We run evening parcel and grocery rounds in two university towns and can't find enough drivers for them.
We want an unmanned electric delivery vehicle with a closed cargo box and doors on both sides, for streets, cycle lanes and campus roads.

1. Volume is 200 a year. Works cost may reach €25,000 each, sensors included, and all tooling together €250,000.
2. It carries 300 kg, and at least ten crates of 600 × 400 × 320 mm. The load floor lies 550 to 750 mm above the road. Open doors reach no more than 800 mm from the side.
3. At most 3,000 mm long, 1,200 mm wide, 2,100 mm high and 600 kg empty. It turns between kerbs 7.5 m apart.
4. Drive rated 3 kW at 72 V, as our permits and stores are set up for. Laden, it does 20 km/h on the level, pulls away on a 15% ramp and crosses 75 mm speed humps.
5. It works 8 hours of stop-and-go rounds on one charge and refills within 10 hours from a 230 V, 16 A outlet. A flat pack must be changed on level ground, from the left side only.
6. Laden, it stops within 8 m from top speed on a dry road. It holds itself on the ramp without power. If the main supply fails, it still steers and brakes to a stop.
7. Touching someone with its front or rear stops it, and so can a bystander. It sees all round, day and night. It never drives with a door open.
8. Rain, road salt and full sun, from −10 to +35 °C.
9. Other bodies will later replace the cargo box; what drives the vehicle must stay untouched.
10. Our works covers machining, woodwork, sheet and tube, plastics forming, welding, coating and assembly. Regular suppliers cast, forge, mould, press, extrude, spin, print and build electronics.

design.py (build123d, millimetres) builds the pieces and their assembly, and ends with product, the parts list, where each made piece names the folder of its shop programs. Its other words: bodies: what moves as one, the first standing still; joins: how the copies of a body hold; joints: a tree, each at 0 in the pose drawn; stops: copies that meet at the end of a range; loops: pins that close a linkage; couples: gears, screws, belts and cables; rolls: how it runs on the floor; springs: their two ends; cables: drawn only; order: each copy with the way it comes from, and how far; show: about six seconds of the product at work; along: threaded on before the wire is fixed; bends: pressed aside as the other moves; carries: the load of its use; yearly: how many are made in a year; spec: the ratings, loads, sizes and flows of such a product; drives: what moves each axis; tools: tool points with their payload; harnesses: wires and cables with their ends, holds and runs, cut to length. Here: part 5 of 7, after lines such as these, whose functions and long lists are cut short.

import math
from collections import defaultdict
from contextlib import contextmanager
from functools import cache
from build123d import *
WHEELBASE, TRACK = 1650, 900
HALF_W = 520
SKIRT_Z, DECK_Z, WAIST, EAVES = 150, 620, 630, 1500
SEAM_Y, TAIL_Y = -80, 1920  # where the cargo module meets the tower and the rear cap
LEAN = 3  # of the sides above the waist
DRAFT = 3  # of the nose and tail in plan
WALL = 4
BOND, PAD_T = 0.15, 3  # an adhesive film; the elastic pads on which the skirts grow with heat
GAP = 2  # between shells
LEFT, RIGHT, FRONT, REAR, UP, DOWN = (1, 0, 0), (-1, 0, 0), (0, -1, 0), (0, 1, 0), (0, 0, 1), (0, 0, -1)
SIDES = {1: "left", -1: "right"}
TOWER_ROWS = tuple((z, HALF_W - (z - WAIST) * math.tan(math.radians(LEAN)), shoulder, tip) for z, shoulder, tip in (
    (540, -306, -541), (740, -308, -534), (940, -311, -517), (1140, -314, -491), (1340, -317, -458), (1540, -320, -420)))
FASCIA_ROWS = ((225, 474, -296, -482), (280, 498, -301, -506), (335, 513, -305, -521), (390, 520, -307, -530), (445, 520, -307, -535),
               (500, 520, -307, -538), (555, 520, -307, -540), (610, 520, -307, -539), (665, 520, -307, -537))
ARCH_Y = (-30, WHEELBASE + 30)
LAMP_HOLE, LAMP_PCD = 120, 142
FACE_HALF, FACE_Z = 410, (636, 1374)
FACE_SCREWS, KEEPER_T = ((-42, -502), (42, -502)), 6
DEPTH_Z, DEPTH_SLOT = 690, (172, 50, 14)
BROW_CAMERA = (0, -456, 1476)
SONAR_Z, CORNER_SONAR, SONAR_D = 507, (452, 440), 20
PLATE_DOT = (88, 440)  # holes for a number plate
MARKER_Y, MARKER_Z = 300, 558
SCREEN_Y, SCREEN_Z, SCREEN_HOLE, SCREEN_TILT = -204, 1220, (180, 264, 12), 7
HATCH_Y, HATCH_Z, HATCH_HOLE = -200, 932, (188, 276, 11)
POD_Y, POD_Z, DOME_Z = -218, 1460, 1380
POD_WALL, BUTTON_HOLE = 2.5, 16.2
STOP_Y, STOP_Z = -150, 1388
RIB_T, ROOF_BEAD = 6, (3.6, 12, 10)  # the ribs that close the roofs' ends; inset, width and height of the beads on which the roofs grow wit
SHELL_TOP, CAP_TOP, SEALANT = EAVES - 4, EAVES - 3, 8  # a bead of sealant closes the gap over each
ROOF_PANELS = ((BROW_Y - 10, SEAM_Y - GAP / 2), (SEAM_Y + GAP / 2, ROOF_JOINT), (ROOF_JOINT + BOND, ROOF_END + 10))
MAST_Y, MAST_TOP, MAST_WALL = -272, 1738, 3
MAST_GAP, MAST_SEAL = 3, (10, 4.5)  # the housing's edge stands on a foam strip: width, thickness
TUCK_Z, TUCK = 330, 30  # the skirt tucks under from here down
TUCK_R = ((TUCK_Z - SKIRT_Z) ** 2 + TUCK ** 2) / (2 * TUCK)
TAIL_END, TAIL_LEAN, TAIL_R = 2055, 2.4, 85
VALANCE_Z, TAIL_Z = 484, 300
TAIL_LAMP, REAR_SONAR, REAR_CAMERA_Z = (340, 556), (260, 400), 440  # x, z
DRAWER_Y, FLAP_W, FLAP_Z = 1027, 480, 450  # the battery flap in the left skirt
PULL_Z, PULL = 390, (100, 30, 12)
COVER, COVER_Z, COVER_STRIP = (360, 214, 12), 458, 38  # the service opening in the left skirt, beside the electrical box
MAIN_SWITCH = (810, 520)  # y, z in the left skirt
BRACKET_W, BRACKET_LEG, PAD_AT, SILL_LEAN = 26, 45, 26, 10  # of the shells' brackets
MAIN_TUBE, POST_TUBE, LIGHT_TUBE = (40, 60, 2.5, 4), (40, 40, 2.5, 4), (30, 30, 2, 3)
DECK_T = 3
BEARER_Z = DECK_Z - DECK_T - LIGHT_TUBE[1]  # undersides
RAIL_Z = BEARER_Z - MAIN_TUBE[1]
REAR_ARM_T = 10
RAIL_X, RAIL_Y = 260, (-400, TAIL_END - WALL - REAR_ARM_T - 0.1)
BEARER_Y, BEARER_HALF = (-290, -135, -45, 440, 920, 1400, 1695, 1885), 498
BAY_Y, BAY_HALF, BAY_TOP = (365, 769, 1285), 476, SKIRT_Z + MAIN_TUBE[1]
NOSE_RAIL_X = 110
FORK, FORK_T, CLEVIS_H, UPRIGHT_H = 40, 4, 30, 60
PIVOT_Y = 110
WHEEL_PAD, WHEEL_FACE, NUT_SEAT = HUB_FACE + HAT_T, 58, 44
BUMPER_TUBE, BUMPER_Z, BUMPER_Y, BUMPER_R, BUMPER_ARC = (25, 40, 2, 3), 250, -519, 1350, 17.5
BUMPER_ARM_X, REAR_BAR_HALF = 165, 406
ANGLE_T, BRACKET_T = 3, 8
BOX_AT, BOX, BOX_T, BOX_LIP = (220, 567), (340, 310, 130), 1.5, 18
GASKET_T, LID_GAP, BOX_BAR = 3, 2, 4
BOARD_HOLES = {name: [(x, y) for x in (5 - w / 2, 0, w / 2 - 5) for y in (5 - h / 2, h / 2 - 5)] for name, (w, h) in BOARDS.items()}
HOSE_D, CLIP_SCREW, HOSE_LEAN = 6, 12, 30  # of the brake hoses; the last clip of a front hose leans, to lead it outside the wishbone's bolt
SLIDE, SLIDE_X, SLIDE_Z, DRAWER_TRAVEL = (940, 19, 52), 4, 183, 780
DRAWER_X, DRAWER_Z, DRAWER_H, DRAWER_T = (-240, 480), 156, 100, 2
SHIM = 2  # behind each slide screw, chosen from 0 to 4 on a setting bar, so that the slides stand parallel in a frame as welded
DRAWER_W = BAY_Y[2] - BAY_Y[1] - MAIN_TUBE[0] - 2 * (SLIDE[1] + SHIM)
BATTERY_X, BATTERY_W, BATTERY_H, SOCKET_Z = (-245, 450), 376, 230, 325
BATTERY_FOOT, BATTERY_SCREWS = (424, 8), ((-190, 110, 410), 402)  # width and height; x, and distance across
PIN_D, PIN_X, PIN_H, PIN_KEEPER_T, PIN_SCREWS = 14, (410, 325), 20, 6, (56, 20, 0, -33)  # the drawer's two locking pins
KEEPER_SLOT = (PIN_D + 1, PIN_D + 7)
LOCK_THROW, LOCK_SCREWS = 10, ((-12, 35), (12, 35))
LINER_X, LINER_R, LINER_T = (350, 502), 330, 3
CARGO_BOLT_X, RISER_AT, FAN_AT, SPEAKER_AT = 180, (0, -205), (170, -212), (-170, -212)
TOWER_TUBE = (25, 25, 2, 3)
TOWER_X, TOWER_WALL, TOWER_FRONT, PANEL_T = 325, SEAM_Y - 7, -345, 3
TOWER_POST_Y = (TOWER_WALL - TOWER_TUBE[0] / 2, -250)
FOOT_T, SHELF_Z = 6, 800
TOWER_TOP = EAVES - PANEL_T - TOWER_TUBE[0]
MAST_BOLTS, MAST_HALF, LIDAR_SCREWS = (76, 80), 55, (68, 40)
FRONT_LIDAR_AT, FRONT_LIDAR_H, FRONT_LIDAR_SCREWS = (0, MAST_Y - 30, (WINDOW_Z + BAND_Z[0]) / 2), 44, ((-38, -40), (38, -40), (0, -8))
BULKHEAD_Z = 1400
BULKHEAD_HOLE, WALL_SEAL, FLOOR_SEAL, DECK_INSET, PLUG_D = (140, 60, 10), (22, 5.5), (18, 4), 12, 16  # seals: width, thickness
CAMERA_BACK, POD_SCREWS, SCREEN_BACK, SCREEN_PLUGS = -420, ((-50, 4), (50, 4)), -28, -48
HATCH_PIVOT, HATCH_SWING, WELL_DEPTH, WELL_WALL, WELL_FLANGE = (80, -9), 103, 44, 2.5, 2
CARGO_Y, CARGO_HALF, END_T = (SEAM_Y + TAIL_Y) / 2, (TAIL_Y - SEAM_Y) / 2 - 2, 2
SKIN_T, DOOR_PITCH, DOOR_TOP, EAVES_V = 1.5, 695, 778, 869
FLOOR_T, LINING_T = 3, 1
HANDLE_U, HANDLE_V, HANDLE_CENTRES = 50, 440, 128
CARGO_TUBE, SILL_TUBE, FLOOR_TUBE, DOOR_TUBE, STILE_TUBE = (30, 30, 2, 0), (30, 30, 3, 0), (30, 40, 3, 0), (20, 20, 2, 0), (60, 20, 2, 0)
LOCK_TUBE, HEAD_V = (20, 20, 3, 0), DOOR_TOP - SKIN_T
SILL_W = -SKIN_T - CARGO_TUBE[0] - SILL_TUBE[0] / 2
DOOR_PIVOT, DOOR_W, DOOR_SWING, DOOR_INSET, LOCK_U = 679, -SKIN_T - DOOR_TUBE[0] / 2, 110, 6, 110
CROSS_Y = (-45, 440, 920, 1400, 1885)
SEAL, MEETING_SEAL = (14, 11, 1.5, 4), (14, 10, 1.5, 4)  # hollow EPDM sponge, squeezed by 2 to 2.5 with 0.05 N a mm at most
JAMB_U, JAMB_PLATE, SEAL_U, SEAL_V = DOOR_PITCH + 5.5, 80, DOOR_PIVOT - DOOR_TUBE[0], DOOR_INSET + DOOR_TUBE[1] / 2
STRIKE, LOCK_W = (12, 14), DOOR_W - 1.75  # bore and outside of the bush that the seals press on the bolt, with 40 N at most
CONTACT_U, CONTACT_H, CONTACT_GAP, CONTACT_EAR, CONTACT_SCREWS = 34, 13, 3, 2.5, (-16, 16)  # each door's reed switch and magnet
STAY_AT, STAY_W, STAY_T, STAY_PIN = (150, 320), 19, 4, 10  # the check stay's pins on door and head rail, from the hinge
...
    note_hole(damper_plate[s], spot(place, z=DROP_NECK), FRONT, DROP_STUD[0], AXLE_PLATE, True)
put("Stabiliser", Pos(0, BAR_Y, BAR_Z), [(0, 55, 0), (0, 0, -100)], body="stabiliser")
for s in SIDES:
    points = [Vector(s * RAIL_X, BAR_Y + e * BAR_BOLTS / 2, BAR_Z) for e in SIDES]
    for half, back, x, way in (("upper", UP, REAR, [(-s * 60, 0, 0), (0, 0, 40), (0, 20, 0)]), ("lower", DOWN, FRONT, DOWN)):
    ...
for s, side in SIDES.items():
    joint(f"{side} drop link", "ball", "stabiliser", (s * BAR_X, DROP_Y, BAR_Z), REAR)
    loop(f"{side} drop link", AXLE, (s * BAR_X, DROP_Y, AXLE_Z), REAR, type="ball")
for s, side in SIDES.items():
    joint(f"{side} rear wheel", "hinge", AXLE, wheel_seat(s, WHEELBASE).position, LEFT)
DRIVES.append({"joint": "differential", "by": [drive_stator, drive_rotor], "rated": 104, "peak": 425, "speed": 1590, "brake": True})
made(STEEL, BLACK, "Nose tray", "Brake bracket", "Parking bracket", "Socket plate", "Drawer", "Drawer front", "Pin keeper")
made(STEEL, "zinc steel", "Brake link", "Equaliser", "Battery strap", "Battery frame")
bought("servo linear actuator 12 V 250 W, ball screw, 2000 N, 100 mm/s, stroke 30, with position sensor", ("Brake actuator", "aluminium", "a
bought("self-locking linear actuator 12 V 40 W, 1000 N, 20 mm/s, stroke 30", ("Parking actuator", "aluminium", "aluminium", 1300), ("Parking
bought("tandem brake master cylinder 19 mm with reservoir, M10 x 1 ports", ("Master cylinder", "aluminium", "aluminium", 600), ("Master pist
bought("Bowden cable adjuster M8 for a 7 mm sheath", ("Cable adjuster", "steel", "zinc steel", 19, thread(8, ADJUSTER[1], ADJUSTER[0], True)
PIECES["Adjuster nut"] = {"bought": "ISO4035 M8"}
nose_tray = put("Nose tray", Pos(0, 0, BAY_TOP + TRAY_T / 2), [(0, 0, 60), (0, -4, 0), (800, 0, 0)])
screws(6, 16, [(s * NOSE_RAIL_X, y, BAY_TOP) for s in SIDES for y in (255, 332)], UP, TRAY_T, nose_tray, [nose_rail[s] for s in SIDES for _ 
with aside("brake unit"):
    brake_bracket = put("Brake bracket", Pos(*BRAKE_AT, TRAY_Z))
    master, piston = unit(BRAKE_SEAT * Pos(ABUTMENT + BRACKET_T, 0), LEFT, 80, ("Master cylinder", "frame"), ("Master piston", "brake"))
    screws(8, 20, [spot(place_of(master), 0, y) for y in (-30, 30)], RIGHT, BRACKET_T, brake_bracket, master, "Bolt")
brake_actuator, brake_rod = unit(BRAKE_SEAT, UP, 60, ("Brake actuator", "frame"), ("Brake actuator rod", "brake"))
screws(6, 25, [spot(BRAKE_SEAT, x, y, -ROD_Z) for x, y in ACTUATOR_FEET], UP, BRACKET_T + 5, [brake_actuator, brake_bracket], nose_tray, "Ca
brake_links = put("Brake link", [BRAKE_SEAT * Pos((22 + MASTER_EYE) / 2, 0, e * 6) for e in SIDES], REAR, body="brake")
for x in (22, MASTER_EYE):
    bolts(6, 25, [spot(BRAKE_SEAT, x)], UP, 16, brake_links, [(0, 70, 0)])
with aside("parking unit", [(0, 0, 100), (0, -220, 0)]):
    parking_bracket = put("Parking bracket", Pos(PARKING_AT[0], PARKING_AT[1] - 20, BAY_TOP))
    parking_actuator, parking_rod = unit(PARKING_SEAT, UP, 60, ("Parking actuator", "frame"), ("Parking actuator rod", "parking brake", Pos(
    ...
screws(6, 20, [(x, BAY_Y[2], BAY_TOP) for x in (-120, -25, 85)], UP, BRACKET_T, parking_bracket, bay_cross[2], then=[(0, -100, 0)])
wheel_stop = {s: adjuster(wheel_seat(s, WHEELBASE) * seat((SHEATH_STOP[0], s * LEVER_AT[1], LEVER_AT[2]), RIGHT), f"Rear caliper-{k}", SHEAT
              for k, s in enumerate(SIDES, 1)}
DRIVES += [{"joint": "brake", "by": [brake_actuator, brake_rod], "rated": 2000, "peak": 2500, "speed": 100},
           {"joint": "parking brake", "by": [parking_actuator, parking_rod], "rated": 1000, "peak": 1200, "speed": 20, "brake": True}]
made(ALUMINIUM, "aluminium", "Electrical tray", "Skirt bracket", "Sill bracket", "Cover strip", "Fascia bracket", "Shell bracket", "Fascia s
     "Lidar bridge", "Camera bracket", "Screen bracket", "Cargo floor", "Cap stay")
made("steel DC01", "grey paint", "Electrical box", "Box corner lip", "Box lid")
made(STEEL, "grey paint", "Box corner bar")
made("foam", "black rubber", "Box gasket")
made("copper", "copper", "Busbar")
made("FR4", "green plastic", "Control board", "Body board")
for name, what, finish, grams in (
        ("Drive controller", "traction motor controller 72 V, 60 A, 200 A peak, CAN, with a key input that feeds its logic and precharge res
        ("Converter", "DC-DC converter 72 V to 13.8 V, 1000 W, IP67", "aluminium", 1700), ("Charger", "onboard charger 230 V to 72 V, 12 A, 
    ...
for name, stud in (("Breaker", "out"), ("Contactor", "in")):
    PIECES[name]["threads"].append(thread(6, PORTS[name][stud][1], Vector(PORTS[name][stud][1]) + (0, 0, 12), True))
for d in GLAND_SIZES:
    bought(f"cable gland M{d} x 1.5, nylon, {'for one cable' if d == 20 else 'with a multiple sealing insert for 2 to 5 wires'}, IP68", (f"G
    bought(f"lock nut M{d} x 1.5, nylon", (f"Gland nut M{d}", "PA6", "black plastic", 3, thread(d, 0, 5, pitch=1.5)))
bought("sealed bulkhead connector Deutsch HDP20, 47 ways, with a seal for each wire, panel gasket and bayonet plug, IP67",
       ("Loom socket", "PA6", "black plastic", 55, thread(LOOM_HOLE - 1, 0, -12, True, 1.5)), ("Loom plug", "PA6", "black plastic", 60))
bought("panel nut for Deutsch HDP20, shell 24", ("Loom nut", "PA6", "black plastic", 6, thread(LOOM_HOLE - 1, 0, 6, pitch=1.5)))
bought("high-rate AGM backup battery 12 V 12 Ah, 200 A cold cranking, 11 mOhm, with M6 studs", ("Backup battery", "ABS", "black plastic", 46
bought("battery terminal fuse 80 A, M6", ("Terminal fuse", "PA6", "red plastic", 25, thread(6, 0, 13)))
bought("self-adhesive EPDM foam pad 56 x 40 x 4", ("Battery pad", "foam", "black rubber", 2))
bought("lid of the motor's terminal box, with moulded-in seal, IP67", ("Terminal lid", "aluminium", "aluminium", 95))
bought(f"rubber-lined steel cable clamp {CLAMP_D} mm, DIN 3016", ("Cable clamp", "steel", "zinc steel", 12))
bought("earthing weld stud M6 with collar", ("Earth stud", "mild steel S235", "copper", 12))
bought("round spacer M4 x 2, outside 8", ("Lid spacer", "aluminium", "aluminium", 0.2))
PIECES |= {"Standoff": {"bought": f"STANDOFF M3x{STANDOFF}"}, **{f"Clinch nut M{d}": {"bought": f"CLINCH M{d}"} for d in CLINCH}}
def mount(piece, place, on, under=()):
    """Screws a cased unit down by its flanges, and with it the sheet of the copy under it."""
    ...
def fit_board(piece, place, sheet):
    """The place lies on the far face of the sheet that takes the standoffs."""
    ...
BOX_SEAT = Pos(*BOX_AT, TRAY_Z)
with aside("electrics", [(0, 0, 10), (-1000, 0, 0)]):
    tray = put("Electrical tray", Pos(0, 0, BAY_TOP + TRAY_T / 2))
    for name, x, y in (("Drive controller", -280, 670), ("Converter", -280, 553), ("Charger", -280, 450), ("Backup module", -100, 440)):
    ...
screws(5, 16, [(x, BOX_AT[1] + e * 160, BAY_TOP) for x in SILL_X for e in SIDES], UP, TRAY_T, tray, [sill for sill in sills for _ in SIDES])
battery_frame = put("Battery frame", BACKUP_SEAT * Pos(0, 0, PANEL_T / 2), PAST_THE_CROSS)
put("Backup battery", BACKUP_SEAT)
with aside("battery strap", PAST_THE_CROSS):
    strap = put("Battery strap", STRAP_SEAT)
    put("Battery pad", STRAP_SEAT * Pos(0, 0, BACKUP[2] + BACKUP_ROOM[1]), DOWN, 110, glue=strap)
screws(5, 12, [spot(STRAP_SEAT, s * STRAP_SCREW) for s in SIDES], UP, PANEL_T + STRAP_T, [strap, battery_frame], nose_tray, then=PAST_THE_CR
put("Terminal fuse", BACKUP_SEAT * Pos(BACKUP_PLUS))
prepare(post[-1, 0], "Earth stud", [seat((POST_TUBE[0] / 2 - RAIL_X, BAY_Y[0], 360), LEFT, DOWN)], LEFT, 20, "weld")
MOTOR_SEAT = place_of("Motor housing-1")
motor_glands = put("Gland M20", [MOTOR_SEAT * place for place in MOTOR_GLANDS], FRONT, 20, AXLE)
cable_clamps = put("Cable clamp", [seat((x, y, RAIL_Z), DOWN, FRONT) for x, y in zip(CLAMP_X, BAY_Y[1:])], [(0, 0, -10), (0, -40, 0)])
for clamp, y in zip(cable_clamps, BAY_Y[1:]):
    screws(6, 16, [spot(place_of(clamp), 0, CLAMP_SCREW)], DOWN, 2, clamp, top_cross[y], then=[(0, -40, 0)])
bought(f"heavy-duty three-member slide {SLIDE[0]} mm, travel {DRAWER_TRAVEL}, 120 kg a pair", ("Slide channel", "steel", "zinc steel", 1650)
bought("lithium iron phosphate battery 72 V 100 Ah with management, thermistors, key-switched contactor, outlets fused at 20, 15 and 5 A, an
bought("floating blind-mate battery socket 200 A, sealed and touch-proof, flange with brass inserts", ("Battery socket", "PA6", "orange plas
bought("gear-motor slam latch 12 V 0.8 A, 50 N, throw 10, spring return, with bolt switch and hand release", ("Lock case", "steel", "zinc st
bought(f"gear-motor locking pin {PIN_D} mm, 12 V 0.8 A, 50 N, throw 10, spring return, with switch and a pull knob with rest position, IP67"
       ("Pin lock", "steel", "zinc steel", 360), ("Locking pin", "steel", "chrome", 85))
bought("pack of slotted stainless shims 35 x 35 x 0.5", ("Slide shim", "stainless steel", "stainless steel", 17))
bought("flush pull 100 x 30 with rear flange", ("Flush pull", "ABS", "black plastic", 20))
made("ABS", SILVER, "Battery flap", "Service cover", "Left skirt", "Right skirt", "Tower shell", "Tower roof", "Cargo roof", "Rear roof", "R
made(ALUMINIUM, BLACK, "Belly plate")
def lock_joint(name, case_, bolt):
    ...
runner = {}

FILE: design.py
for e, cross in ((-1, bay_cross[1]), (1, bay_cross[2])):
    place = seat((SLIDE_X, DRAWER_Y + e * (DRAWER_W / 2 + SLIDE[1]), SLIDE_Z), (0, -e, 0), LEFT)
    points = [spot(place, x, 0, -SHIM) for x in SLIDE_SCREWS]
    put("Slide shim", [seat(point, (0, -e, 0), (e, 0, 0)) for point in points], (0, -e, 0), 20)
    channel, runner[e] = unit(place, (0, -e, 0), 40, ("Slide channel", "frame"), ("Slide runner", "drawer"))
    screws(6, 20, points, (0, -e, 0), 3 + SHIM, channel, cross, then=[(0, -e * 40, 0)])
PIN_SEATS = [seat((x, DRAWER_Y - DRAWER_W / 2 - PIN_KEEPER_T - GAP, BAY_TOP + PIN_H), REAR, RIGHT) for x in PIN_X]
with aside("drawer", LEFT, 800):
    drawer = put("Drawer", Pos(0, DRAWER_Y, DRAWER_Z), body="drawer")
    drawer_front = put("Drawer front", Pos(DRAWER_X[1], DRAWER_Y), LEFT, body="drawer", weld=drawer)
    for place in PIN_SEATS:
        put("Pin keeper", place * Pos(0, 0, GAP + PIN_KEEPER_T / 2), FRONT, body="drawer", weld=drawer)
        note_hole(drawer, spot(place, z=GAP + PIN_KEEPER_T), way_of(place), KEEPER_SLOT[1] + 1, DRAWER_T)
    flap = put("Battery flap", way=LEFT, body="drawer", glue=drawer_front)
    put("Flush pull", seat((HALF_W - WALL - BOND - DRAWER_T, DRAWER_Y, PULL_Z), LEFT, REAR), RIGHT, 30, "drawer", glue=drawer_front)
for e in SIDES:
    screws(6, 10, [(SLIDE_X + x, DRAWER_Y + e * DRAWER_W / 2, SLIDE_Z) for x in (-200, 100, 400)], (0, -e, 0), DRAWER_T, drawer, runner[e])
# On the line the pack slides in at the drawer's open end; in service it is unscrewed from above and hoisted out of the open drawer
battery = put("Battery", Pos(0, DRAWER_Y, DRAWER_Z + DRAWER_T), RIGHT, 950, "drawer")
screws(6, 14, [spot(place_of(battery), x, e * BATTERY_SCREWS[1] / 2) for x in BATTERY_SCREWS[0] for e in SIDES], UP, BATTERY_FOOT[1], battery, drawer)
SOCKET_SEAT = seat((-RAIL_X - POST_TUBE[0] / 2 - 3, DRAWER_Y, SOCKET_Z), RIGHT, REAR)
with aside("battery socket", RIGHT):
    socket_plate = put("Socket plate", SOCKET_SEAT * Pos(0, 0, -1.5))
    screws(5, 10, [spot(SOCKET_SEAT, x, y, -3) for x, y in grid(156, 44)], RIGHT, 3, socket_plate, put("Battery socket", SOCKET_SEAT, LEFT))
screws(6, 16, [(-RAIL_X - POST_TUBE[0] / 2, BAY_Y[k], SOCKET_Z + e * 32) for k in (1, 2) for e in SIDES], RIGHT, 3, socket_plate, [post[-1, k] for k in (1, 2) for _ in SIDES])
# Both locks stand on one tube, under the service cover; each is screwed down with its pin in the keeper
DRAWER_PINS = ("outer drawer pin", "inner drawer pin")
for name, place in zip(DRAWER_PINS, PIN_SEATS):
    lock = unit(place, [(0, -9, 0), (0, 0, 50), (0, 20, 0), (0, 0, 110)], 0, ("Pin lock", "frame"), ("Locking pin", name))
    floating_screws(6, 20, [spot(place, x, -PIN_H, z) for x, z in grid(*PIN_SCREWS)], 5, lock[0], bay_cross[1])
    lock_joint(name, *lock)
joint("drawer", "slide", "frame", place_of(channel).position, LEFT, [0, DRAWER_TRAVEL], after=dict.fromkeys(DRAWER_PINS, LOCK_THROW))
stops("drawer", (0, DRAWER_TRAVEL), runner[1], channel)

# The brake hoses are laid now, and screwed to the frame in their clips
bought(f"rubber-lined stainless hose clip {HOSE_D} mm, DIN 3016", ("Hose clip", "stainless steel", "stainless steel", 6))


def hose_clip(on, at, face, beside):
    """It is screwed to a face of a copy at a point; the hose lies beside the screw."""
    face, beside, then = Vector(face), Vector(beside), [(0, -40, 0)] * (face == DOWN)
    clip = put("Hose clip", seat(Vector(at) + beside * CLIP_SCREW, face, face.cross(beside)), [face * 12, *then])
    screws(5, 8 if on in upright.values() else 16, [at], face, 2, clip, on, then=then)
    return clip


hose_clips = {}
for s, side in SIDES.items():
    out, inward, x, y = (s, 0, 0), (-s, 0, 0), NOSE_RAIL_X + (MAIN_TUBE[0] + UPRIGHT_H) / 2, PIVOT_Y + FORK / 2
    hose_clips[s, "front"] = [hose_clip(upright[1, 1], (x, y, 410 + 10 * s), REAR, out), *[hose_clip(top_cross[PIVOT_Y], (u, y, RAIL_MID), REAR, DOWN) for u in (50, -100) if s < 0],
                              *[hose_clip(rail[s], (s * RAIL_X, e * 80, RAIL_Z), DOWN, inward) for e in SIDES], hose_clip(upright[s, -1], (s * x, -y, 420), FRONT, (s * cos(HOSE_LEAN), 0, sin(HOSE_LEAN)))]
    hose_clips[s, "rear"] = [*[hose_clip(top_cross[u], (x + 27 * s, u, RAIL_Z), DOWN, inward) for u in BAY_Y[:2]], hose_clip(top_cross[BAY_Y[2]], (s * 227, BAY_Y[2], RAIL_Z), DOWN, inward)]

# ---- 7. Liners, wheels and bumpers
made("PP", "black plastic", "Arch liner")
made("aluminium A356", "aluminium", "Wheel")
made(STEEL, BLACK, "Bumper bar", "Rear bumper bar", "Bumper arm", "Bumper foot", "Tail sleeve")
made(STRONG_STEEL, BLACK, "Rear bumper arm")
bought("snap-in tubeless tyre valve for an 8.8 mm hole", ("Tyre valve", "rubber EPDM", "black rubber", 8))
bought("tubeless tyre 135/70 R12", ("Tyre", "rubber", "black rubber", 4800))
bought("round socket wheel nut M12 x 1.5 with 60 degree cone", ("Wheel nut", "steel", "chrome", 38, thread(12, -7, 11, pitch=1.5)))
bought("snap-in wheel centre cap 60 mm", ("Hub cap", "ABS", "aluminium", 18))  # its fingers and their spring ring are drawn as one skirt
bought("safety edge 860 mm with end caps, two normally closed contacts", ("Touch strip", "rubber EPDM", "black rubber", 600))
bought("straight safety edge 850 mm with end caps, two normally closed contacts", ("Rear touch strip", "rubber EPDM", "black rubber", 600))
for s, side in SIDES.items():
    for e, end, y, cross, above in ((1, "front", 0, bay_cross[0], BEARER_Y[2]), (-1, "rear", WHEELBASE, bay_cross[2], BEARER_Y[6])):
        x, wheel, place = s * sum(LINER_X) / 2, f"{side} {end} wheel", wheel_seat(s, y)
        liner = put("Arch liner", seat((x, ARCH_Y[e < 0], 0), UP, (0, e, 0)), (s, 0, 0), 200)
        screws(5, 16, [(x + u, above, BEARER_Z) for u in (-30, 30)], DOWN, LINER_T, liner, bearer[above])
        screws(5, 16, [(x + u, place_of(cross).position.Y - e * MAIN_TUBE[0] / 2, BAY_MID) for u in (-20, 20)], (0, -e, 0), LINER_T, liner, cross)
        with aside(wheel, (s, 0, 0), 200):
            rim = put("Wheel", place, body=wheel)
            put("Tyre valve", place * VALVE_SEAT, way_of(place * VALVE_SEAT, DOWN), 32, wheel, snap=rim)
            put("Tyre", place, (s, 0, 0), 150, wheel, press=rim)  # levered over the flange and seated by its air
        put("Wheel nut", [place * Pos(*p, NUT_SEAT) for p in stud_points()], (s, 0, 0), 30, wheel)
        put("Hub cap", place * Pos(0, 0, WHEEL_FACE), (s, 0, 0), 30, wheel, snap=rim)
with aside("front bumper", FRONT):
    place = Pos(0, BUMPER_Y, BUMPER_Z)
    bar = put("Bumper bar", place)
    arms = [put("Bumper arm", seat((s * BUMPER_ARM_X, BUMPER_ROOT, BUMPER_Z), FRONT, (s, 0, 0)), REAR, weld=bar) for s in SIDES]
    feet = [put("Bumper foot", place_of(arm) * Pos(0, 0, -2.5), REAR, weld=arm) for arm in arms]
    put("Touch strip", place, UP, glue=bar)
for s, foot in zip(SIDES, feet):
    bolts(8, 20, [(s * BUMPER_ARM_X, BUMPER_ROOT + 4.5, BUMPER_Z + e * 34) for e in SIDES], FRONT, 5 + FORK_T, [foot, upright[s, -1]], [(s * 60, 0, 0)])
with aside("rear bumper", REAR):
    place = seat((0, RAIL_Y[1] + REAR_ARM_T + BUMPER_TUBE[0] / 2, BUMPER_Z), UP, RIGHT)
    bar = put("Rear bumper bar", seat(place.position, LEFT, REAR))
    rear_arms = [put("Rear bumper arm", seat((s * BUMPER_ARM_X, RAIL_Y[1] + REAR_ARM_T / 2, RAIL_Z), FRONT, LEFT), FRONT, weld=bar) for s in SIDES]
    put("Rear touch strip", place, DOWN, glue=bar)
for tail_post, arm in zip(tail_posts, rear_arms):  # a bump presses each arm on its post
    for on, z in ((tail_cross, RAIL_MID), (tail_post, TAIL_Z - 10)):
        points = [Vector(place_of(arm).position.X + e * 16, RAIL_Y[1], z) for e in SIDES]
        sleeves("Tail sleeve", 8, [p - (0, MAIN_TUBE[2], 0) for p in points], FRONT, on)
        screws(8, 50, points, FRONT, MAIN_TUBE[0] + SLEEVE_OUT, on, arm, "Bolt")

place = MOTOR_SEAT * TERMINAL_SEAT
terminal_lid = put("Terminal lid", place * Pos(0, 0, PANEL_T / 2), UP, 30, AXLE)
screws(5, 12, [spot(place, *p) for p in grid(TERMINAL_BOX[0] - 20, TERMINAL_BOX[1] - 16)], UP, PANEL_T, terminal_lid, "Motor housing-1")
sideways = [(0, 0, 30), (500, 0, 0)]
gasket = put("Box gasket", BOX_SEAT * Pos(0, 0, BOX[2] + GASKET_T / 2), sideways)
put("Lid spacer", [BOX_SEAT * Pos(*p, BOX[2]) for p in LID_SCREWS], press=gasket)
lid = put("Box lid", BOX_SEAT * Pos(0, 0, BOX[2] + LID_GAP + BOX_T / 2), sideways)
screws(4, 10, [spot(BOX_SEAT, *p, BOX[2]) for p in LID_SCREWS], UP, LID_GAP + BOX_T, lid, box, tapped=False)

# ---- 8. Skirts, tail and fascia
made("ABS", "#1e1e1f plastic", "Fascia", "Rear fascia", "Left lamp bucket", "Right lamp bucket")
NECK = thread(22, 0, -16, True, 1.5)
bought("amber LED side indicator 12 V, 44 mm", ("Marker lamp", "acrylic", "#f0b428 plastic", 25, NECK))
bought("sealed key switch 22 mm, three positions, two poles that close one after the other", ("Main switch", "stainless steel", "chrome", 45, NECK))
bought("LED rear lamp 12 V, 100 mm: tail, stop, reversing and amber indicator", ("Tail lamp", "acrylic", "red plastic", 140, NECK))
bought("wide-angle dome camera, 42 mm, coaxial link", ("Dome camera", "PC", "black plastic", 50, NECK))
bought("panel nut M22 x 1.5", ("Panel nut", "PA6", "black plastic", 3, thread(22, 0, 6, pitch=1.5)))
bought("ultrasonic range sensor 12 V, in a barbed rubber sleeve 20 mm, one-wire bus", ("Sonar", "rubber", "#1e1e1f plastic", 15))
bought("elastic polyurethane adhesive, as a pad 38 x 26", ("Skirt pad", "rubber", "black rubber", 4))
bought("elastic polyurethane adhesive, as a wedge 38 x 26", ("Arch pad", "rubber", "black rubber", 7))
bought("sealed LED headlamp 12 V 25 W, 168 mm, with white and amber light ring", ("Headlamp", "aluminium", "dark grey paint", 750), ("Headlamp ring", "acrylic", "white plastic", 50),
       ("Low beam lens", "glass", "#b4b4b8 plastic", 35), ("High beam lens", "glass", "#b4b4b8 plastic", 22))


def panel_fit(piece, place, t=WALL + 0.2):
    """A unit from outside, its nut from inside."""
    place = place * Pos(0, 0, 0.1 * (t > WALL))
    copy = put(piece, place, way_of(place), 30)
    put("Panel nut", place * seat((0, 0, -t), DOWN), way_of(place, DOWN), 16)
    return copy


def bond_brackets(piece, seats, shell):
    """Seats: the bracket's place, and the copy that it will be screwed to."""
    return [(put(piece, place, way_of(place, LEFT), 30, glue=shell), on) for place, on in seats]


def screw_brackets(brackets, reach=31):
    for bracket, on in brackets:
        screws(5, 16, [spot(place_of(bracket), reach)], way_of(place_of(bracket)), 3, bracket, on)


def cushioned(piece, place, panel, lean=0):
    """A bracket that is bonded to a skirt over an elastic pad."""
    way = way_of(place, LEFT)
    return put(piece, place, way, 30, glue=put("Skirt pad", place * Rot(0, -lean, 0) * Pos(0, 0, PAD_AT), way, 30, glue=panel))


COVER_SEAT = seat((HALF_W - WALL - BOND, BOX_AT[1], COVER_Z), LEFT, REAR)
for s, side in SIDES.items():
    inside, inward, x, z = TUCK_R - WALL - PAD_T, (-s, 0, 0), s * (HALF_W - WALL - PAD_T), BEARER_Z + LIGHT_TUBE[1] / 2
    low = math.degrees(math.asin((TUCK_Z - BAY_MID + 8) / inside))
    seats = [(seat((x, y - LIGHT_TUBE[0] / 2, z), FRONT, inward), bearer[y]) for y in CROSS_Y[1:]]
    seats += [(seat((s * (HALF_W - TUCK_R + inside * cos(low)), BAY_Y[k] + e * MAIN_TUBE[0] / 2, BAY_MID - 8), (0, e, 0), (-s * cos(low), 0, sin(low))), bay_cross[k]) for k, e in enumerate(SIDES)]
    over_arch = seat((x, CROSS_Y[0] + LIGHT_TUBE[0] / 2, z), REAR, inward)
    sill = seat((s * (HALF_W - TUCK_R + (inside - (TUCK_Z - BAY_TOP) * sin(SILL_LEAN)) / cos(SILL_LEAN)), BAY_Y[2], BAY_TOP), UP, inward)
    with aside(f"{side} skirt", (s, 0, 0), 150):
        panel = put(f"{side.title()} skirt")
        brackets = [(cushioned("Skirt bracket", place, panel), on) for place, on in seats]
        wedge = put("Arch pad", seat(spot(over_arch, z=PAD_AT), (0, s, 0), inward), inward, 30, glue=panel)
        brackets += bond_brackets("Skirt bracket", [(over_arch, bearer[CROSS_Y[0]])], wedge)
        sill_bracket = cushioned("Sill bracket", sill, panel, SILL_LEAN)
        panel_fit("Marker lamp", seat((s * HALF_W, MARKER_Y, MARKER_Z), (s, 0, 0)))
        if s > 0:
            panel_fit("Main switch", seat((HALF_W, *MAIN_SWITCH), LEFT))
            cover_strips = put("Cover strip", [COVER_SEAT * seat((0, e * (COVER[1] / 2 + 1), -ANGLE_T / 2), UP, (e, 0, 0)) for e in SIDES], RIGHT, glue=panel)
    screw_brackets(brackets)
    screw_brackets([(sill_bracket, bay_cross[2])], 45)

# Fuses, breaker, control board and the drawer pins' knobs are reached behind this cover; the box's lid comes out through its opening
cover = put("Service cover", COVER_SEAT * Pos(0, 0, WALL / 2), LEFT)
for strip in cover_strips:
    screws(5, 10, [spot(place_of(strip), e * 130, -11, ANGLE_T / 2) for e in SIDES], LEFT, WALL, cover, strip)

for name, heights in (("Rear fascia", (340, 440)), ("Rear valance", (505, 578))):
    with aside(name.lower(), REAR, 200):
        panel = put(name)
        for s in SIDES:
            if name == "Rear fascia":
                put("Sonar", seat((s * REAR_SONAR[0], TAIL_END, REAR_SONAR[1]), REAR), REAR, 30, snap=panel)
            else:
                panel_fit("Tail lamp", seat((s * TAIL_LAMP[0], TAIL_END, TAIL_LAMP[1]), REAR))
        if name == "Rear fascia":
            panel_fit("Dome camera", seat((0, TAIL_END, REAR_CAMERA_Z), REAR))
    screws(5, 10, [(s * BUMPER_ARM_X, RAIL_Y[1] + REAR_ARM_T, z) for s in SIDES for z in heights], REAR, WALL + 0.2, panel, [arm for arm in rear_arms for _ in heights])
y, front_cross = BEARER_Y[1] - LIGHT_TUBE[0] / 2, top_cross[RAIL_Y[0] + 30]
brackets = put("Fascia bracket", [seat((s * (HALF_W - WALL - 3 * BOND - (SEAM_Y - y) * tan(DRAFT)), y, BEARER_Z + 16), FRONT, (-s, 0, 0)) for s in SIDES])
screw_brackets([(bracket, bearer[BEARER_Y[1]]) for bracket in brackets])
stay = put("Fascia stay", seat((0, FASCIA_STAY_Y, RAIL_Z - 3), UP, REAR), DOWN)
screws(5, 16, [(s * 14, place_of(front_cross).position.Y, RAIL_Z) for s in SIDES], DOWN, 3, stay, front_cross)
with aside("fascia", FRONT, 500):
    fascia = put("Fascia")
    for place in front_sonar_seats():
        note_hole(fascia, spot(place, z=1), way_of(place, DOWN), SONAR_D, WALL + 2)
        put("Sonar", place, way_of(place), 30, snap=fascia)
    for s in SIDES:
        place = lamp_seat(s)
        bucket = put(f"{SIDES[s].title()} lamp bucket", place, REAR, 100, glue=fascia)
        lamp, *_ = unit(place, FRONT, 130, ("Headlamp", "frame"), ("Headlamp ring", "frame"), ("Low beam lens", "frame", Pos(0, 32, 18)), ("High beam lens", "frame", Pos(0, -44, 18)))
        screws(5, 10, [spot(place, LAMP_PCD / 2 * sin(a), LAMP_PCD / 2 * cos(a)) for a in (0, 120, 240)], REAR, POD_WALL, bucket, lamp)
        note_hole(fascia, on_nose(FASCIA_ROWS, s * PLATE_DOT[0], PLATE_DOT[1]).position + (0, -1, 0), REAR, 6, WALL + 2)
join(fascia, glue=[*brackets, stay])
belly = put("Belly plate", Pos(0, 0, SKIRT_Z - 1), DOWN)
screws(5, 12, [(x, y, SKIRT_Z) for y in BAY_Y for x in (-360, 0, 360)], DOWN, 2, belly, [cross for cross in bay_cross for _ in range(3)])

# ---- 9. Deck and tower
made(ALUMINIUM, "grey paint", "Deck")
made(STEEL, BLACK, "Tower foot", "Rear tower post", "Front tower post", "Tower rail", "Mast cross", "Tower cross", "Bearer sleeve", "Mast sleeve")
made(ALUMINIUM, SILVER, "Tower wall", "Tower ceiling", "Hatch hinge")
made("aluminium 6061-T6", SILVER, "Hatch")
made("ASA", SILVER, "Mast housing", "Side pod")
made("ASA", "#242425 plastic", "Charge well")
made("PA12", SILVER, "Camera hood", "Brow mount", "Screen bezel", "Dome collar")
made("PA12", "#050505 paint", "Left eye housing", "Right eye housing")
made("PA12", "#242425 paint", "Depth pocket")
made("PA12", "black plastic", "Face hook", "Face keeper")
made("PC", "#2a2a2c plastic", "Mast window")
made("PC", "#2c2c2d plastic", "Face panel")
made("ABS", "black plastic", "Face carrier", "Tower rib", "Roof rib")
made("foam", "black rubber", "Roof gasket", "Lidar gasket")
for name, (w, t), metres in (("Floor seal", FLOOR_SEAL, 1.7), ("Wall seal", WALL_SEAL, 3.7), ("Bulkhead seal", WALL_SEAL, 0.5), ("Mast seal", MAST_SEAL, 0.7)):
    bought(f"self-adhesive closed-cell EPDM foam strip {w} x {t}, {metres} m", (name, "foam", "black rubber", round(w * t * metres * 0.15)))
bought("elastic polyurethane adhesive, as a bead 12 x 10, 2.4 m", ("Tower bead", "rubber", "black rubber", 340))
bought("elastic polyurethane sealant, as a bead 8 x 8, 1.4 m", ("Shell bead", "rubber", "black rubber", 120))
bought("round spacer M6 x 5, outside 10", ("Lidar spacer", "stainless steel", "stainless steel", 2))
bought(f"rubber blanking plug for a {PLUG_D} mm hole", ("Deck plug", "rubber", "black rubber", 2))
bought("self-adhesive closed-cell EPDM foam strip 3 x 3", ("Face seal", "foam", "black rubber", 6))
bought("rubber grommet for a 50 mm hole", ("Grommet", "rubber", "black rubber", 10))
bought("filter fan with brushless motor 12 V 2 W, 80 x 80 x 25", ("Fan", "PA6", "black plastic", 60), ("Fan rotor", "PA6", "black plastic", 25))
bought("waterproof loudspeaker 4 ohm 10 W, 84 mm", ("Speaker", "steel", BLACK, 220))
bought("sealed bulkhead connector, 12 ways and two SMA", ("Bulkhead", "PA6", "black plastic", 90))
bought("16-line spinning lidar, 8 W, power over Ethernet", ("Lidar base", "aluminium", "aluminium", 330), ("Lidar window", "PC", "#4a4a4e plastic", 400), ("Lidar cap", "aluminium", "aluminium", 110))
bought("solid-state lidar, 10 W, power over Ethernet", ("Front lidar", "aluminium", BLACK, 550))
bought("flexible LED neon strip 12 V, green, 26 mm", ("Status lamp", "PVC", "#18d820 plastic", 60))
bought("flexible LED neon strip 12 V, white, 12 mm", ("Smile lamp", "PVC", "white plastic", 60))
bought("round LED lamp 12 V 2 W, 64 mm", ("Large eye lamp", "PC", "white plastic", 50))
bought("round LED lamp 12 V 0.5 W, 26 mm", ("Small eye lamp", "PC", "white plastic", 12))
bought("two-lens side camera, coaxial link", ("Side camera", "PC", "#303032 plastic", 160))
bought("button camera 16 mm, coaxial link", ("Button camera", "aluminium", BLACK, 12))
bought("three-lens front camera, coaxial link", ("Front camera", "aluminium", "#303032 paint", 180))
bought("stereo depth camera, USB", ("Depth camera", "aluminium", "#303032 paint", 120))
bought("10.1-inch touchscreen 12 V 8 W, HDMI and USB", ("Screen case", "aluminium", BLACK, 750), ("Screen glass", "glass", "#b4d2ec plastic", 150))
bought("emergency stop button 22 mm, 40 mm low head, twist release, 2 NC", ("Stop switch", "PA6", "black plastic", 40, NECK), ("Stop button", "PA6", "#8c1c24 plastic", 14))
bought("sealed charging inlet 230 V 16 A with cap", ("Charge inlet", "PA6", "blue plastic", 80, NECK))
bought("magnetic push latch 15 N with switch, M10 x 1 neck", ("Push latch", "acetal", "grey plastic", 9, thread(10, 0, -8, True, 1)))
bought("steel counterplate 18 mm for a magnetic latch", ("Latch plate", "steel", "zinc steel", 2))
bought("knurled hinge pin 4 x 32", ("Hatch pin", "stainless steel", "stainless steel", 3))

PIECES |= {"Latch nut": {"bought": "ISO4035 M10x1"}, "Insert": {"bought": "INSERT M5x10"}}
for y in CARGO_BOLT_Y:
    rivet_nuts(10, [Vector(s * CARGO_BOLT_X, y, DECK_Z - DECK_T) for s in SIDES], Vector(UP), bearer[y])
deck = put("Deck", Pos(0, 0, DECK_Z - DECK_T / 2))
floating_screws(5, 16, [(s * 472, y, DECK_Z - DECK_T) for y in BEARER_Y for s in SIDES], DECK_T, deck, [bearer[y] for y in BEARER_Y for _ in SIDES])
put("Grommet", Pos(*RISER_AT, DECK_Z), snap=deck)
put("Floor seal", Pos(0, 0, DECK_Z), glue=deck)
fan, fan_rotor = unit(Pos(*FAN_AT, DECK_Z), UP, 60, ("Fan", "frame"), ("Fan rotor", "fan"))
screws(4, 30, [(*p, DECK_Z) for p in grid(71.5, 71.5, *FAN_AT)], UP, 25, fan, deck)
joint("fan", "hinge", "frame", (*FAN_AT, DECK_Z + 12), UP)
DRIVES.append({"joint": "fan", "by": [fan, fan_rotor], "rated": 0.003, "peak": 0.005, "speed": 18000})
screws(5, 8, [(*p, DECK_Z) for p in grid(70, 70, *SPEAKER_AT)], UP, 3, put("Speaker", Pos(*SPEAKER_AT, DECK_Z)), deck)


def on_wall(x, z):
    return seat((x, TOWER_WALL, z), FRONT, LEFT)


def across(y):
    return seat((0, y, 0), FRONT, LEFT)


with aside("tower frame"):
    feet = put("Tower foot", [Pos(TOWER_X, 0, DECK_Z + FOOT_T / 2)])
    kinds, middle = ("Rear tower post", "Front tower post"), (DECK_Z + FOOT_T + TOWER_TOP) / 2
    tower_post = {(1, k): put(kinds[k], Pos(TOWER_X, y, middle), weld=feet) for k, y in enumerate(TOWER_POST_Y)}
    top, along = TOWER_TOP + TOWER_TUBE[0] / 2, (TOWER_WALL + TOWER_FRONT) / 2
    tower_rails = [put("Tower rail", seat((TOWER_X, along, top), REAR, LEFT), weld=list(tower_post.values()))]
    mast_cross = put("Mast cross", [seat((0, MAST_Y + e * MAST_BOLTS[1] / 2, top), LEFT, REAR) for e in SIDES], RIGHT, weld=tower_rails)
    tower_rails.append(put("Tower rail", seat((-TOWER_X, along, top), REAR, LEFT), RIGHT, weld=mast_cross))
    tower_post |= {(-1, k): put(kinds[k], Pos(-TOWER_X, y, middle), DOWN, weld=tower_rails[1]) for k, y in enumerate(TOWER_POST_Y)}
    feet.append(put("Tower foot", Pos(-TOWER_X, 0, DECK_Z + FOOT_T / 2), DOWN, weld=[tower_post[-1, k] for k in (0, 1)]))
    tower_cross = put("Tower cross", seat((0, TOWER_POST_Y[1], BODY_BOARD_Z + 150), LEFT, REAR), FRONT, weld=[tower_post[s, 1] for s in SIDES])
    with aside("tower wall", REAR):
        tower_wall = put("Tower wall", on_wall(0, 0) * Pos(0, 0, -PANEL_T / 2))
        fit_board("Body board", on_wall(0, BODY_BOARD_Z) * Pos(0, 0, -PANEL_T), tower_wall)
        for name, x, z in (("Ethernet switch", 200, 1250), ("Router", 200, 1010), ("Navigation receiver", -200, 1250), ("Stop receiver", -200, 1010)):
            mount(name, on_wall(x, z), tower_wall)
        screws(5, 8, [(s * 62, TOWER_WALL, BULKHEAD_Z) for s in SIDES], FRONT, 3, put("Bulkhead", on_wall(0, BULKHEAD_Z), FRONT), tower_wall)
    heights = (700, 1060, 1420)
    screws(5, 16, [(s * TOWER_X, TOWER_WALL, z) for s in SIDES for z in heights], REAR, PANEL_T, tower_wall, [tower_post[s, 0] for s in SIDES for _ in heights])
    shelf = put("Shelf", Pos(0, sum(TOWER_POST_Y) / 2, SHELF_Z), FRONT, 200)
    for s in SIDES:
        screws(5, 16, [(s * (TOWER_X - TOWER_TUBE[0] / 2), y, SHELF_Z - 24) for y in TOWER_POST_Y], (-s, 0, 0), PANEL_T, shelf, [tower_post[s, k] for k in (0, 1)])
    mount("Computer", place_of(shelf), shelf)
for s, foot in zip(SIDES, feet):
    for y in BEARER_Y[:2]:
        low, high = BEARER_Z - SLEEVE_OUT, DECK_Z + FOOT_T
        sleeves("Bearer sleeve", 8, [(s * TOWER_X, y, low + SLEEVE_LENGTHS["Bearer sleeve"])], DOWN, bearer[y])
        bolts(8, 55, [(s * TOWER_X, y, (low + high) / 2)], UP, high - low, [foot, deck, bearer[y]], head=[(s * 100, 0, 0)])

HATCH_SEAT = on_side(-1, HATCH_Y, HATCH_Z)
with aside("tower shell", [(0, 0, 0.5), (0, -500, 0)]):
    shell = put("Tower shell")
    inset = (WALL + BOND) / cos(LEAN) / cos(DRAFT) + (SEAM_Y - TOWER_WALL) * tan(DRAFT)
    brackets = bond_brackets("Shell bracket", [(seat((s * (half_width(z) - inset), TOWER_WALL, z), FRONT, (-s * cos(LEAN), 0, -sin(LEAN))), tower_wall)
                                               for s in SIDES for z in (670, 760, 1440)], shell)
    for s in SIDES:
        place = on_side(s, POD_Y, POD_Z)
        pod = put("Side pod", place, way_of(place), glue=shell)
        screws(4, 12, [spot(place, *p, BOND) for p in POD_SCREWS], way_of(place, DOWN), WALL + BOND + 0.1, shell, put("Side camera", place, way_of(place), glue=pod))
        put("Button camera", place * POD_LENS, way_of(place * POD_LENS), 20, glue=pod)
        panel_fit("Dome camera", on_side(s, POD_Y, DOME_Z))
        put("Dome collar", on_side(s, POD_Y, DOME_Z), way_of(place), glue=shell)
    stop_switch = {}
    for s, side in SIDES.items():
        name, place, out = f"{side} stop button", on_side(s, STOP_Y, STOP_Z) * Pos(0, 0, 0.1), side_normal(s)
        stop_switch[s], stop_button = unit(place, out, 60, ("Stop switch", "frame"), ("Stop button", name))
        put("Panel nut", place * seat((0, 0, -WALL - 0.2), DOWN), -out, 50)
        joint(name, "slide", "frame", place.position, -out, [0, 4])
        stops(name, (0, 4), stop_button, stop_switch[s])
    bezel = put("Screen bezel", on_side(-1, SCREEN_Y, SCREEN_Z), out, glue=shell)
    screen, _ = unit(SCREEN_PLACE, -out, 40, ("Screen case", "frame"), ("Screen glass", "frame"))
    join(screen, glue=bezel)
    with aside("charge well", -out):
        well = put("Charge well", HATCH_SEAT)
        panel_fit("Charge inlet", HATCH_SEAT * Pos(0, 20, -WELL_DEPTH), WELL_WALL)
        latch = put("Push latch", HATCH_SEAT * Pos(-70, 0, -WELL_DEPTH), out)
        put("Latch nut", HATCH_SEAT * seat((-70, 0, -WELL_DEPTH - WELL_WALL), DOWN), -out, 10)
        with aside("hatch", out):
            hatch = put("Hatch", HATCH_SEAT * Pos(0, 0, -SKIN_T / 2), body="hatch")
            put("Hatch hinge", HATCH_SEAT * seat((HATCH_PIVOT[0], 0, -SKIN_T), DOWN, REAR), -out, body="hatch", glue=hatch)
            latch_plate = put("Latch plate", HATCH_SEAT * Pos(-70, 0, -SKIN_T - 1), -out, body="hatch", glue=hatch)
        for e in SIDES:
            place = HATCH_SEAT * seat((HATCH_PIVOT[0], e * 111, HATCH_PIVOT[1]), (0, e, 0))
            put("Hatch pin", place, way_of(place), press=well)
    join(well, glue=shell)
    front_camera = put("Front camera", way=FRONT, glue=put("Camera hood", way=FRONT, glue=shell))
    carrier = put("Face carrier", way=REAR, travel=100, glue=shell)
    keeper = put("Face keeper", way=REAR, glue=carrier)
screws(5, 8, [spot(place_of(bracket), 31) for bracket, _ in brackets], REAR, PANEL_T, tower_wall, [bracket for bracket, _ in brackets])
joint("hatch", "hinge", "frame", spot(HATCH_SEAT, HATCH_PIVOT[0], 116, HATCH_PIVOT[1]), way_of(HATCH_SEAT, REAR), [0, HATCH_SWING], holds_by=[latch, latch_plate])
stops("hatch", [0], latch_plate, latch)  # without the push of 3 mm that releases the latch
stops("hatch", [HATCH_SWING], hatch, well)

shell_bead = put("Shell bead", Pos(0, 0, SHELL_TOP), glue=shell)
with aside("tower ceiling"):
    ceiling = put("Tower ceiling", Pos(0, 0, EAVES - PANEL_T / 2))
    put("Grommet", Pos(0, MAST_Y, EAVES), snap=ceiling)
    place = seat(BROW_CAMERA, FRONT, LEFT)
    put("Button camera", place, FRONT, glue=put("Brow mount", place, DOWN, glue=ceiling))
    bead = put("Tower bead", Pos(0, 0, EAVES), glue=ceiling)
    with aside("tower roof"):
        tower_roof = put("Tower roof")
        tower_rib = put("Tower rib", across(ROOF_PANELS[0][1] - RIB_T / 2), DOWN, 120, glue=tower_roof)
        put("Mast seal", glue=tower_roof)
    join(bead, glue=[tower_roof, tower_rib])
join(ceiling, glue=shell_bead)

# The mast is built and plugged on the bench, open from below. It stands on four bolts behind the face, and lifts out of the roof whole, with its leads
with aside("mast", UP, 160):
    mast_housing, mast_bracket = put("Mast housing"), {}
    put("Mast window", way=FRONT, travel=160, glue=mast_housing)
    put("Status lamp", way=FRONT, travel=160, glue=mast_housing)
    LIDAR_SEAT, FRONT_LIDAR_TOP = Pos(0, MAST_Y, MAST_TOP), Pos(FRONT_LIDAR_AT) * Pos(0, 0, FRONT_LIDAR_H / 2)
    put("Lidar gasket", LIDAR_SEAT * Pos(0, 0, GASKET_T / 2))
    with aside("mast frame", DOWN, 260):
        bridge = put("Lidar bridge", FRONT_LIDAR_TOP * Pos(0, -24))
        for s, side in SIDES.items():
            place = seat((0, MAST_Y, EAVES), UP, (s, 0, 0))
            with aside(f"{side} mast bracket", (s, 0, 0)):
                mast_bracket[s] = put("Mast bracket", place)
                put("Clinch nut M6", [place * Pos(MAST_BOLTS[0] / 2, e * MAST_BOLTS[1] / 2, PANEL_T) for e in SIDES], press=mast_bracket[s])
            screws(5, 10, [spot(FRONT_LIDAR_TOP, s * (MAST_HALF - PANEL_T), -10, z) for z in (17, 35)], (s, 0, 0), PANEL_T, mast_bracket[s], bridge)
    put("Lidar spacer", [LIDAR_SEAT * Pos(*p) for p in grid(*LIDAR_SCREWS)])
    lidar, *_ = unit(LIDAR_SEAT, UP, 60, *[(f"Lidar {name}", "frame") for name in ("base", "window", "cap")])
    for s in SIDES:
        lidar_screws = screws(6, 16, [spot(LIDAR_SEAT, x, y, LID_GAP) for x, y in grid(*LIDAR_SCREWS) if s * x > 0], DOWN, PANEL_T + MAST_WALL + LID_GAP, mast_bracket[s], lidar, "Cap screw")
    front_lidar = put("Front lidar", Pos(FRONT_LIDAR_AT), [(0, 0, -95), (0, -200, 0)])
    front_lidar_screws = screws(5, 50, [spot(FRONT_LIDAR_TOP, *p) for p in FRONT_LIDAR_SCREWS], DOWN, FRONT_LIDAR_H, front_lidar, bridge, "Cap screw")
for cross in mast_cross:
    points = [Vector(s * MAST_BOLTS[0] / 2, place_of(cross).position.Y, EAVES) for s in SIDES]
    sleeves("Mast sleeve", 6, [p - (0, 0, PANEL_T + TOWER_TUBE[2]) for p in points], DOWN, cross)
    screws(6, 40, points, DOWN, EAVES - TOWER_TOP + SLEEVE_OUT, [ceiling, cross], mast_bracket[1], "Bolt", False, [(0, 0, -148), (0, -300, 0)])
# The frame carries the front camera and the screen; their bonds to the skin only seal
place = seat((0, CAMERA_BACK, TOWER_TOP), DOWN, REAR)
THROUGH_THE_FACE = [(0, 0, -140), (0, -300, 0)]
bracket = put("Camera bracket", place, [(0, 5, 0), *THROUGH_THE_FACE])
screws(5, 16, [(s * 12, place_of(mast_cross[1]).position.Y, TOWER_TOP) for s in SIDES], DOWN, ANGLE_T, bracket, mast_cross[1], then=THROUGH_THE_FACE)
screws(4, 10, [spot(place, 0, s * 12, 58) for s in SIDES], REAR, ANGLE_T, bracket, front_camera, then=THROUGH_THE_FACE)
out, post_face = way_of(SCREEN_PLACE), TOWER_POST_Y[1] - TOWER_TUBE[0] / 2
back, inward = spot(SCREEN_PLACE, z=SCREEN_BACK), Vector(-out.X, 0, -out.Z).normalized()
corner = back + (inward * tan(SCREEN_SKEW) + REAR) * (post_face - ANGLE_T - back.Y)
bracket = put("Screen bracket", seat(corner, REAR, inward), [(30, 0, 0), (0, -95, 0), (200, 0, 0), (0, -300, 0)])
screws(5, 16, [(-TOWER_X, post_face, corner.Z - (TOWER_X + corner.X) * inward.Z / inward.X + e * 30) for e in SIDES], FRONT, ANGLE_T, bracket, tower_post[-1, 1])
screws(4, 10, [spot(SCREEN_PLACE, *p, SCREEN_BACK) for p in grid(35, 75)], -out, ANGLE_T, bracket, screen)

for name, z in (("Wall seal", 0), ("Bulkhead seal", BULKHEAD_Z)):
    put(name, on_wall(0, z) * Pos(0, 0, -PANEL_T), REAR, glue=tower_wall)
put("Roof gasket", across(ROOF_PANELS[0][1] + GASKET_T / 2), REAR, glue=tower_rib)

# The face is the tower's service cover: hooked in at the top, swung shut, and screwed from under the nose
with aside("face", [(0, -2, -8), (0, -80, 0)]):
    face_panel = put("Face panel")
    put("Face seal", way=REAR, glue=face_panel)
    put("Face hook", way=REAR, glue=face_panel)
    for s, side in SIDES.items():
        housing = put(f"{side.title()} eye housing", way=REAR, glue=face_panel)
        for k, size in enumerate(("Large", "Small")):
            put(f"{size} eye lamp", eye_lamp_seat(s, k), way_of(eye_lamp_seat(s, k), DOWN), 30, glue=housing)
    put("Smile lamp", way=REAR, glue=face_panel)
    pocket = put("Depth pocket", way=REAR, glue=face_panel)
    inserts = put("Insert", [seat((*p, POCKET_Z), DOWN) for p in FACE_SCREWS], DOWN, 12, press=pocket)  # melted in
    place = seat(nose_point(TOWER_ROWS, 90, DEPTH_Z) + (0, 20, 0), FRONT, LEFT)
    screws(4, 10, [spot(place, s * 47.5) for s in SIDES], REAR, 3, pocket, put("Depth camera", place, FRONT))
ORDER[0][-1]["turn"] = {"at": xyz(nose_point(TOWER_ROWS, 90, FACE_Z[1] + 4) + (0, WALL, 0)), "axis": RIGHT, "angle": 3.5}
screws(5, 16, [(*p, POCKET_Z) for p in FACE_SCREWS], DOWN, KEEPER_T, keeper, inserts, tapped=False)
put("Deck plug", [seat((*p, DECK_Z - DECK_T), DOWN) for p in FACE_SCREWS], DOWN, 15, snap=deck)

# ---- 10. Cargo module
made(EXTRUDED, "aluminium", "Floor cross", "Roof bow", "Cargo sill", "Head rail", "Cant rail", "Cargo post", "Hinge stile", "Left lock stile", "Right lock stile",
     "Door rail", "Lock rail", "Floor sleeve", "Corner sill")
made(ALUMINIUM, "aluminium", "Head flashing", "Jamb plate", "Door lining")
made("acetal (POM)", "black plastic", "Door stay")
made(ALUMINIUM, SILVER, "Door skin", "Side panel", "Header", "Cargo ceiling", "Front wall", "Rear wall")
made("rubber EPDM", "black rubber", "Gutter")
made("foam", "black rubber", "Sill seal", "Jamb seal", "Meeting seal")
PIECES["Sill seal"]["tube"] = SEAL[1]
bought("reed door switch 30 V 0.5 A, closed within 6 mm of its magnet and open beyond 12", ("Door switch", "PA6", "black plastic", 10))
bought("magnet in a screw-on case, for the reed door switch", ("Door magnet", "PA6", "black plastic", 8))
bought("dry-running polymer flanged bush 12 x 14 x 6", ("Strike bush", "acetal", "grey plastic", 1))
bought("elastic polyurethane adhesive, as a bead 12 x 10, 6 m", ("Roof bead", "rubber", "black rubber", 830))
bought("closed-cell EVA foam mat 10 mm, cut to size, with adhesive strips", ("Cargo mat", "foam", "black rubber", 2800))
for name, metres, grams in (("Floor bead", 5.8, 440), ("Eaves bead", 5.8, 360), ("Cap bead", 1.1, 90)):
    bought(f"elastic polyurethane sealant, as the {name.lower()}, {metres} m", (name, "rubber", "black rubber", grams))
bought("bow handle on a back plate, 128 mm centres, M5", ("Handle", "aluminium", "aluminium", 85))
bought("shoulder screw, shoulder 10 x 10, M8, with thread patch", ("Stay pin", "steel", "zinc steel", 21, thread(8, 0, -13, True)))
bought("concealed pivot hinge with ribbed polymer bush, for 20 mm tube", ("Hinge leaf", "stainless steel", "stainless steel", 45), ("Hinge socket", "acetal", "black plastic", 12))
bought("GNSS antenna, 145 mm, through-roof stud", ("Antenna", "ASA", "#c4c4c8 plastic", 300, NECK))


def on_cargo(s, u, v, w, z=UP, x=LEFT):
    """A place on a side wall; z and x are given in the wall's own u, v, w."""
    return seat((s * HALF_W, CARGO_Y, WAIST), (s * cos(LEAN), 0, sin(LEAN)), (0, s, 0)) * seat((u, v, w), z, x)


def stay_pin(point, down, on, way_in):
    """A shoulder screw in the underside of a rail; the stay lies on its head."""
    rivet_nuts(8, [point], down, on)
    return put("Stay pin", seat(point, down), [down * 30, *way_in], body=body_of(on))


def door(s, e):
    """Hangs a door. Gives its lock stile and its skin."""
    name = f"{SIDES[s]} {'rear' if s * e > 0 else 'front'} door"
    out, up, along = (way_of(on_cargo(s, 0, 0, 0), way) for way in (UP, REAR, (e, 0, 0)))
    middle, edge, under_rail = DOOR_TOP / 2, SEAL_V, HEAD_V - SILL_TUBE[1]
    place = on_cargo(s, e * CONTACT_U, under_rail, SILL_W, FRONT, RIGHT)
    door_switch[name] = put("Door switch", place, -up, 30)
    screws(4, 12, [spot(place, x) for x in CONTACT_SCREWS], -up, CONTACT_EAR, door_switch[name], head_rail[s])
    with aside(name, out):
        stile = put("Hinge stile", on_cargo(s, e * DOOR_PIVOT, middle, DOOR_W, REAR), body=name)
        twin = put("Hinge stile", on_cargo(s, e * SEAL_U, middle, DOOR_W, REAR), -along, body=name, weld=stile)  # it lies on the jamb's seal
        rails = [put(piece, on_cargo(s, e * sum(DOOR_RAIL_U) / 2, v, DOOR_W, (e, 0, 0), REAR), -along, body=name, weld=twin)
                 for piece, v in (("Door rail", edge), ("Door rail", middle), ("Lock rail", DOOR_TOP - edge))]
        lock_stile = put(f"{SIDES[-e].title()} lock stile", on_cargo(s, e * (DOOR_RAIL_U[0] - STILE_TUBE[0] / 2), middle, DOOR_W, REAR, (e, 0, 0)), -along, body=name, weld=rails)
        place = on_cargo(s, e * LOCK_U, DOOR_TOP - DOOR_INSET, DOOR_W, REAR)
        note_hole(rails[2], place.position, -up, STRIKE[1], 4)
        put("Strike bush", place, up, 20, name, press=rails[2])
        hinges = [unit(on_cargo(s, e * DOOR_PIVOT, v, DOOR_W, (0, k, 0), (k, 0, 0)), -up * k, 40, ("Hinge leaf", "frame"), ("Hinge socket", name)) for k, v in ((1, 0), (-1, DOOR_TOP))]
        join(stile, press=[socket for _, socket in hinges])
        leaf = put("Door skin", on_cargo(s, e * DOOR_PITCH / 2, middle, -SKIN_T / 2, (0, 0, e), (e, 0, 0)), out, body=name, glue=[twin, lock_stile, *rails])
        place = on_cargo(s, e * HANDLE_U, HANDLE_V, 0)
        points = [spot(place, 0, k * HANDLE_CENTRES / 2) for k in SIDES]
        for point in points:  # the screws pass through the stile's inner wall
            note_hole(lock_stile, point - out * (SKIN_T + STILE_TUBE[1]), out, 11, 3)
        screws(5, 12, points, -out, SKIN_T + STILE_TUBE[2], [leaf, lock_stile], put("Handle", place, out, 30, name), then=[-out * 20])
        lining = put("Door lining", on_cargo(s, 0, 0, DOOR_W - (DOOR_TUBE[0] + LINING_T) / 2, (0, 0, e), (e, 0, 0)), -out, body=name, glue=[twin, lock_stile, *rails])
        place = on_cargo(s, e * CONTACT_U, under_rail - CONTACT_H / 2, LINING_W, DOWN)
        screws(4, 12, [spot(place, x, 0, -LINING_T) for x in CONTACT_SCREWS], -out, CONTACT_EAR + LINING_T, [put("Door magnet", place, -out, 30, name), lining], lock_stile)
        BENDS.extend([sill_seals[s][1], other] for other in (rails[2], lining))
    for (hinge, _), on, under in zip(hinges, (cargo_sill[s], head_rail[s]), ([], [flashing[s]])):
        sheet = SKIN_T * len(under)
        screws(5, 16, [spot(place_of(hinge), k * 13, DOOR_W - SILL_W, sheet) for k in SIDES], way_of(place_of(hinge), DOWN), 3 + sheet, [hinge, *under], on)
    place = on_cargo(s, e * LOCK_U, DOOR_TOP, LOCK_W, FRONT, RIGHT)
    lock = unit(place, [up * 15, out * 80], 0, ("Lock case", "frame"), ("Lock bolt", name + " lock"))
    screws(5, 16, [spot(place, *p, SKIN_T) for p in LOCK_SCREWS], up, 3 + SKIN_T, [lock[0], flashing[s]], head_rail[s])
    lock_joint(name + " lock", *lock)
    joint(name, "hinge", "frame", spot(place_of(hinges[0][0]), z=12), up * e, [0, DOOR_SWING], after={name + " lock": LOCK_THROW}, holds_by="hand")
    low, reach, body = DOOR_TOP - DOOR_INSET - LOCK_TUBE[1], stay_reach(0), name + " stay"
    place = on_cargo(s, e * (DOOR_PIVOT - STAY_AT[0]), low - STAY_PIN + 0.2 + STAY_T / 2, DOOR_W, REAR, (-e * reach.X, 0, reach.Y))
    from_rear = [-out * 120, (0, 2100, 0)]
    arm = put("Door stay", place, [-up * 30, *from_rear], body=body)
    stay_pin(on_cargo(s, e * (DOOR_PIVOT - STAY_AT[0]), low, DOOR_W).position, -up, rails[2], from_rear)
    pin = stay_pin(on_cargo(s, e * (DOOR_PIVOT - STAY_AT[1]), HEAD_V - SILL_TUBE[1], SILL_W).position, -up, head_rail[s], from_rear)
    joint(body, "hinge", name, place.position, up)
    loop(body, "frame", spot(place, reach.length), up, type="slot", along=xyz(way_of(place, LEFT)))
    stops(name, [DOOR_SWING], arm, pin)
    return lock_stile, leaf


def bond_end(wall, e):
    join(wall, glue=[*(cargo_posts[s][1 if s * e > 0 else 3] for s in SIDES), floor_bead, eaves_bead])


cargo_sill, corner_sill, head_rail, cant_rail, cargo_posts, sill_seals, flashing, header, door_switch = ({} for _ in range(9))
POST_U = [e * u for e in SIDES for u in (JAMB_U + CARGO_TUBE[0] / 2, CARGO_HALF - CARGO_TUBE[0] / 2)]
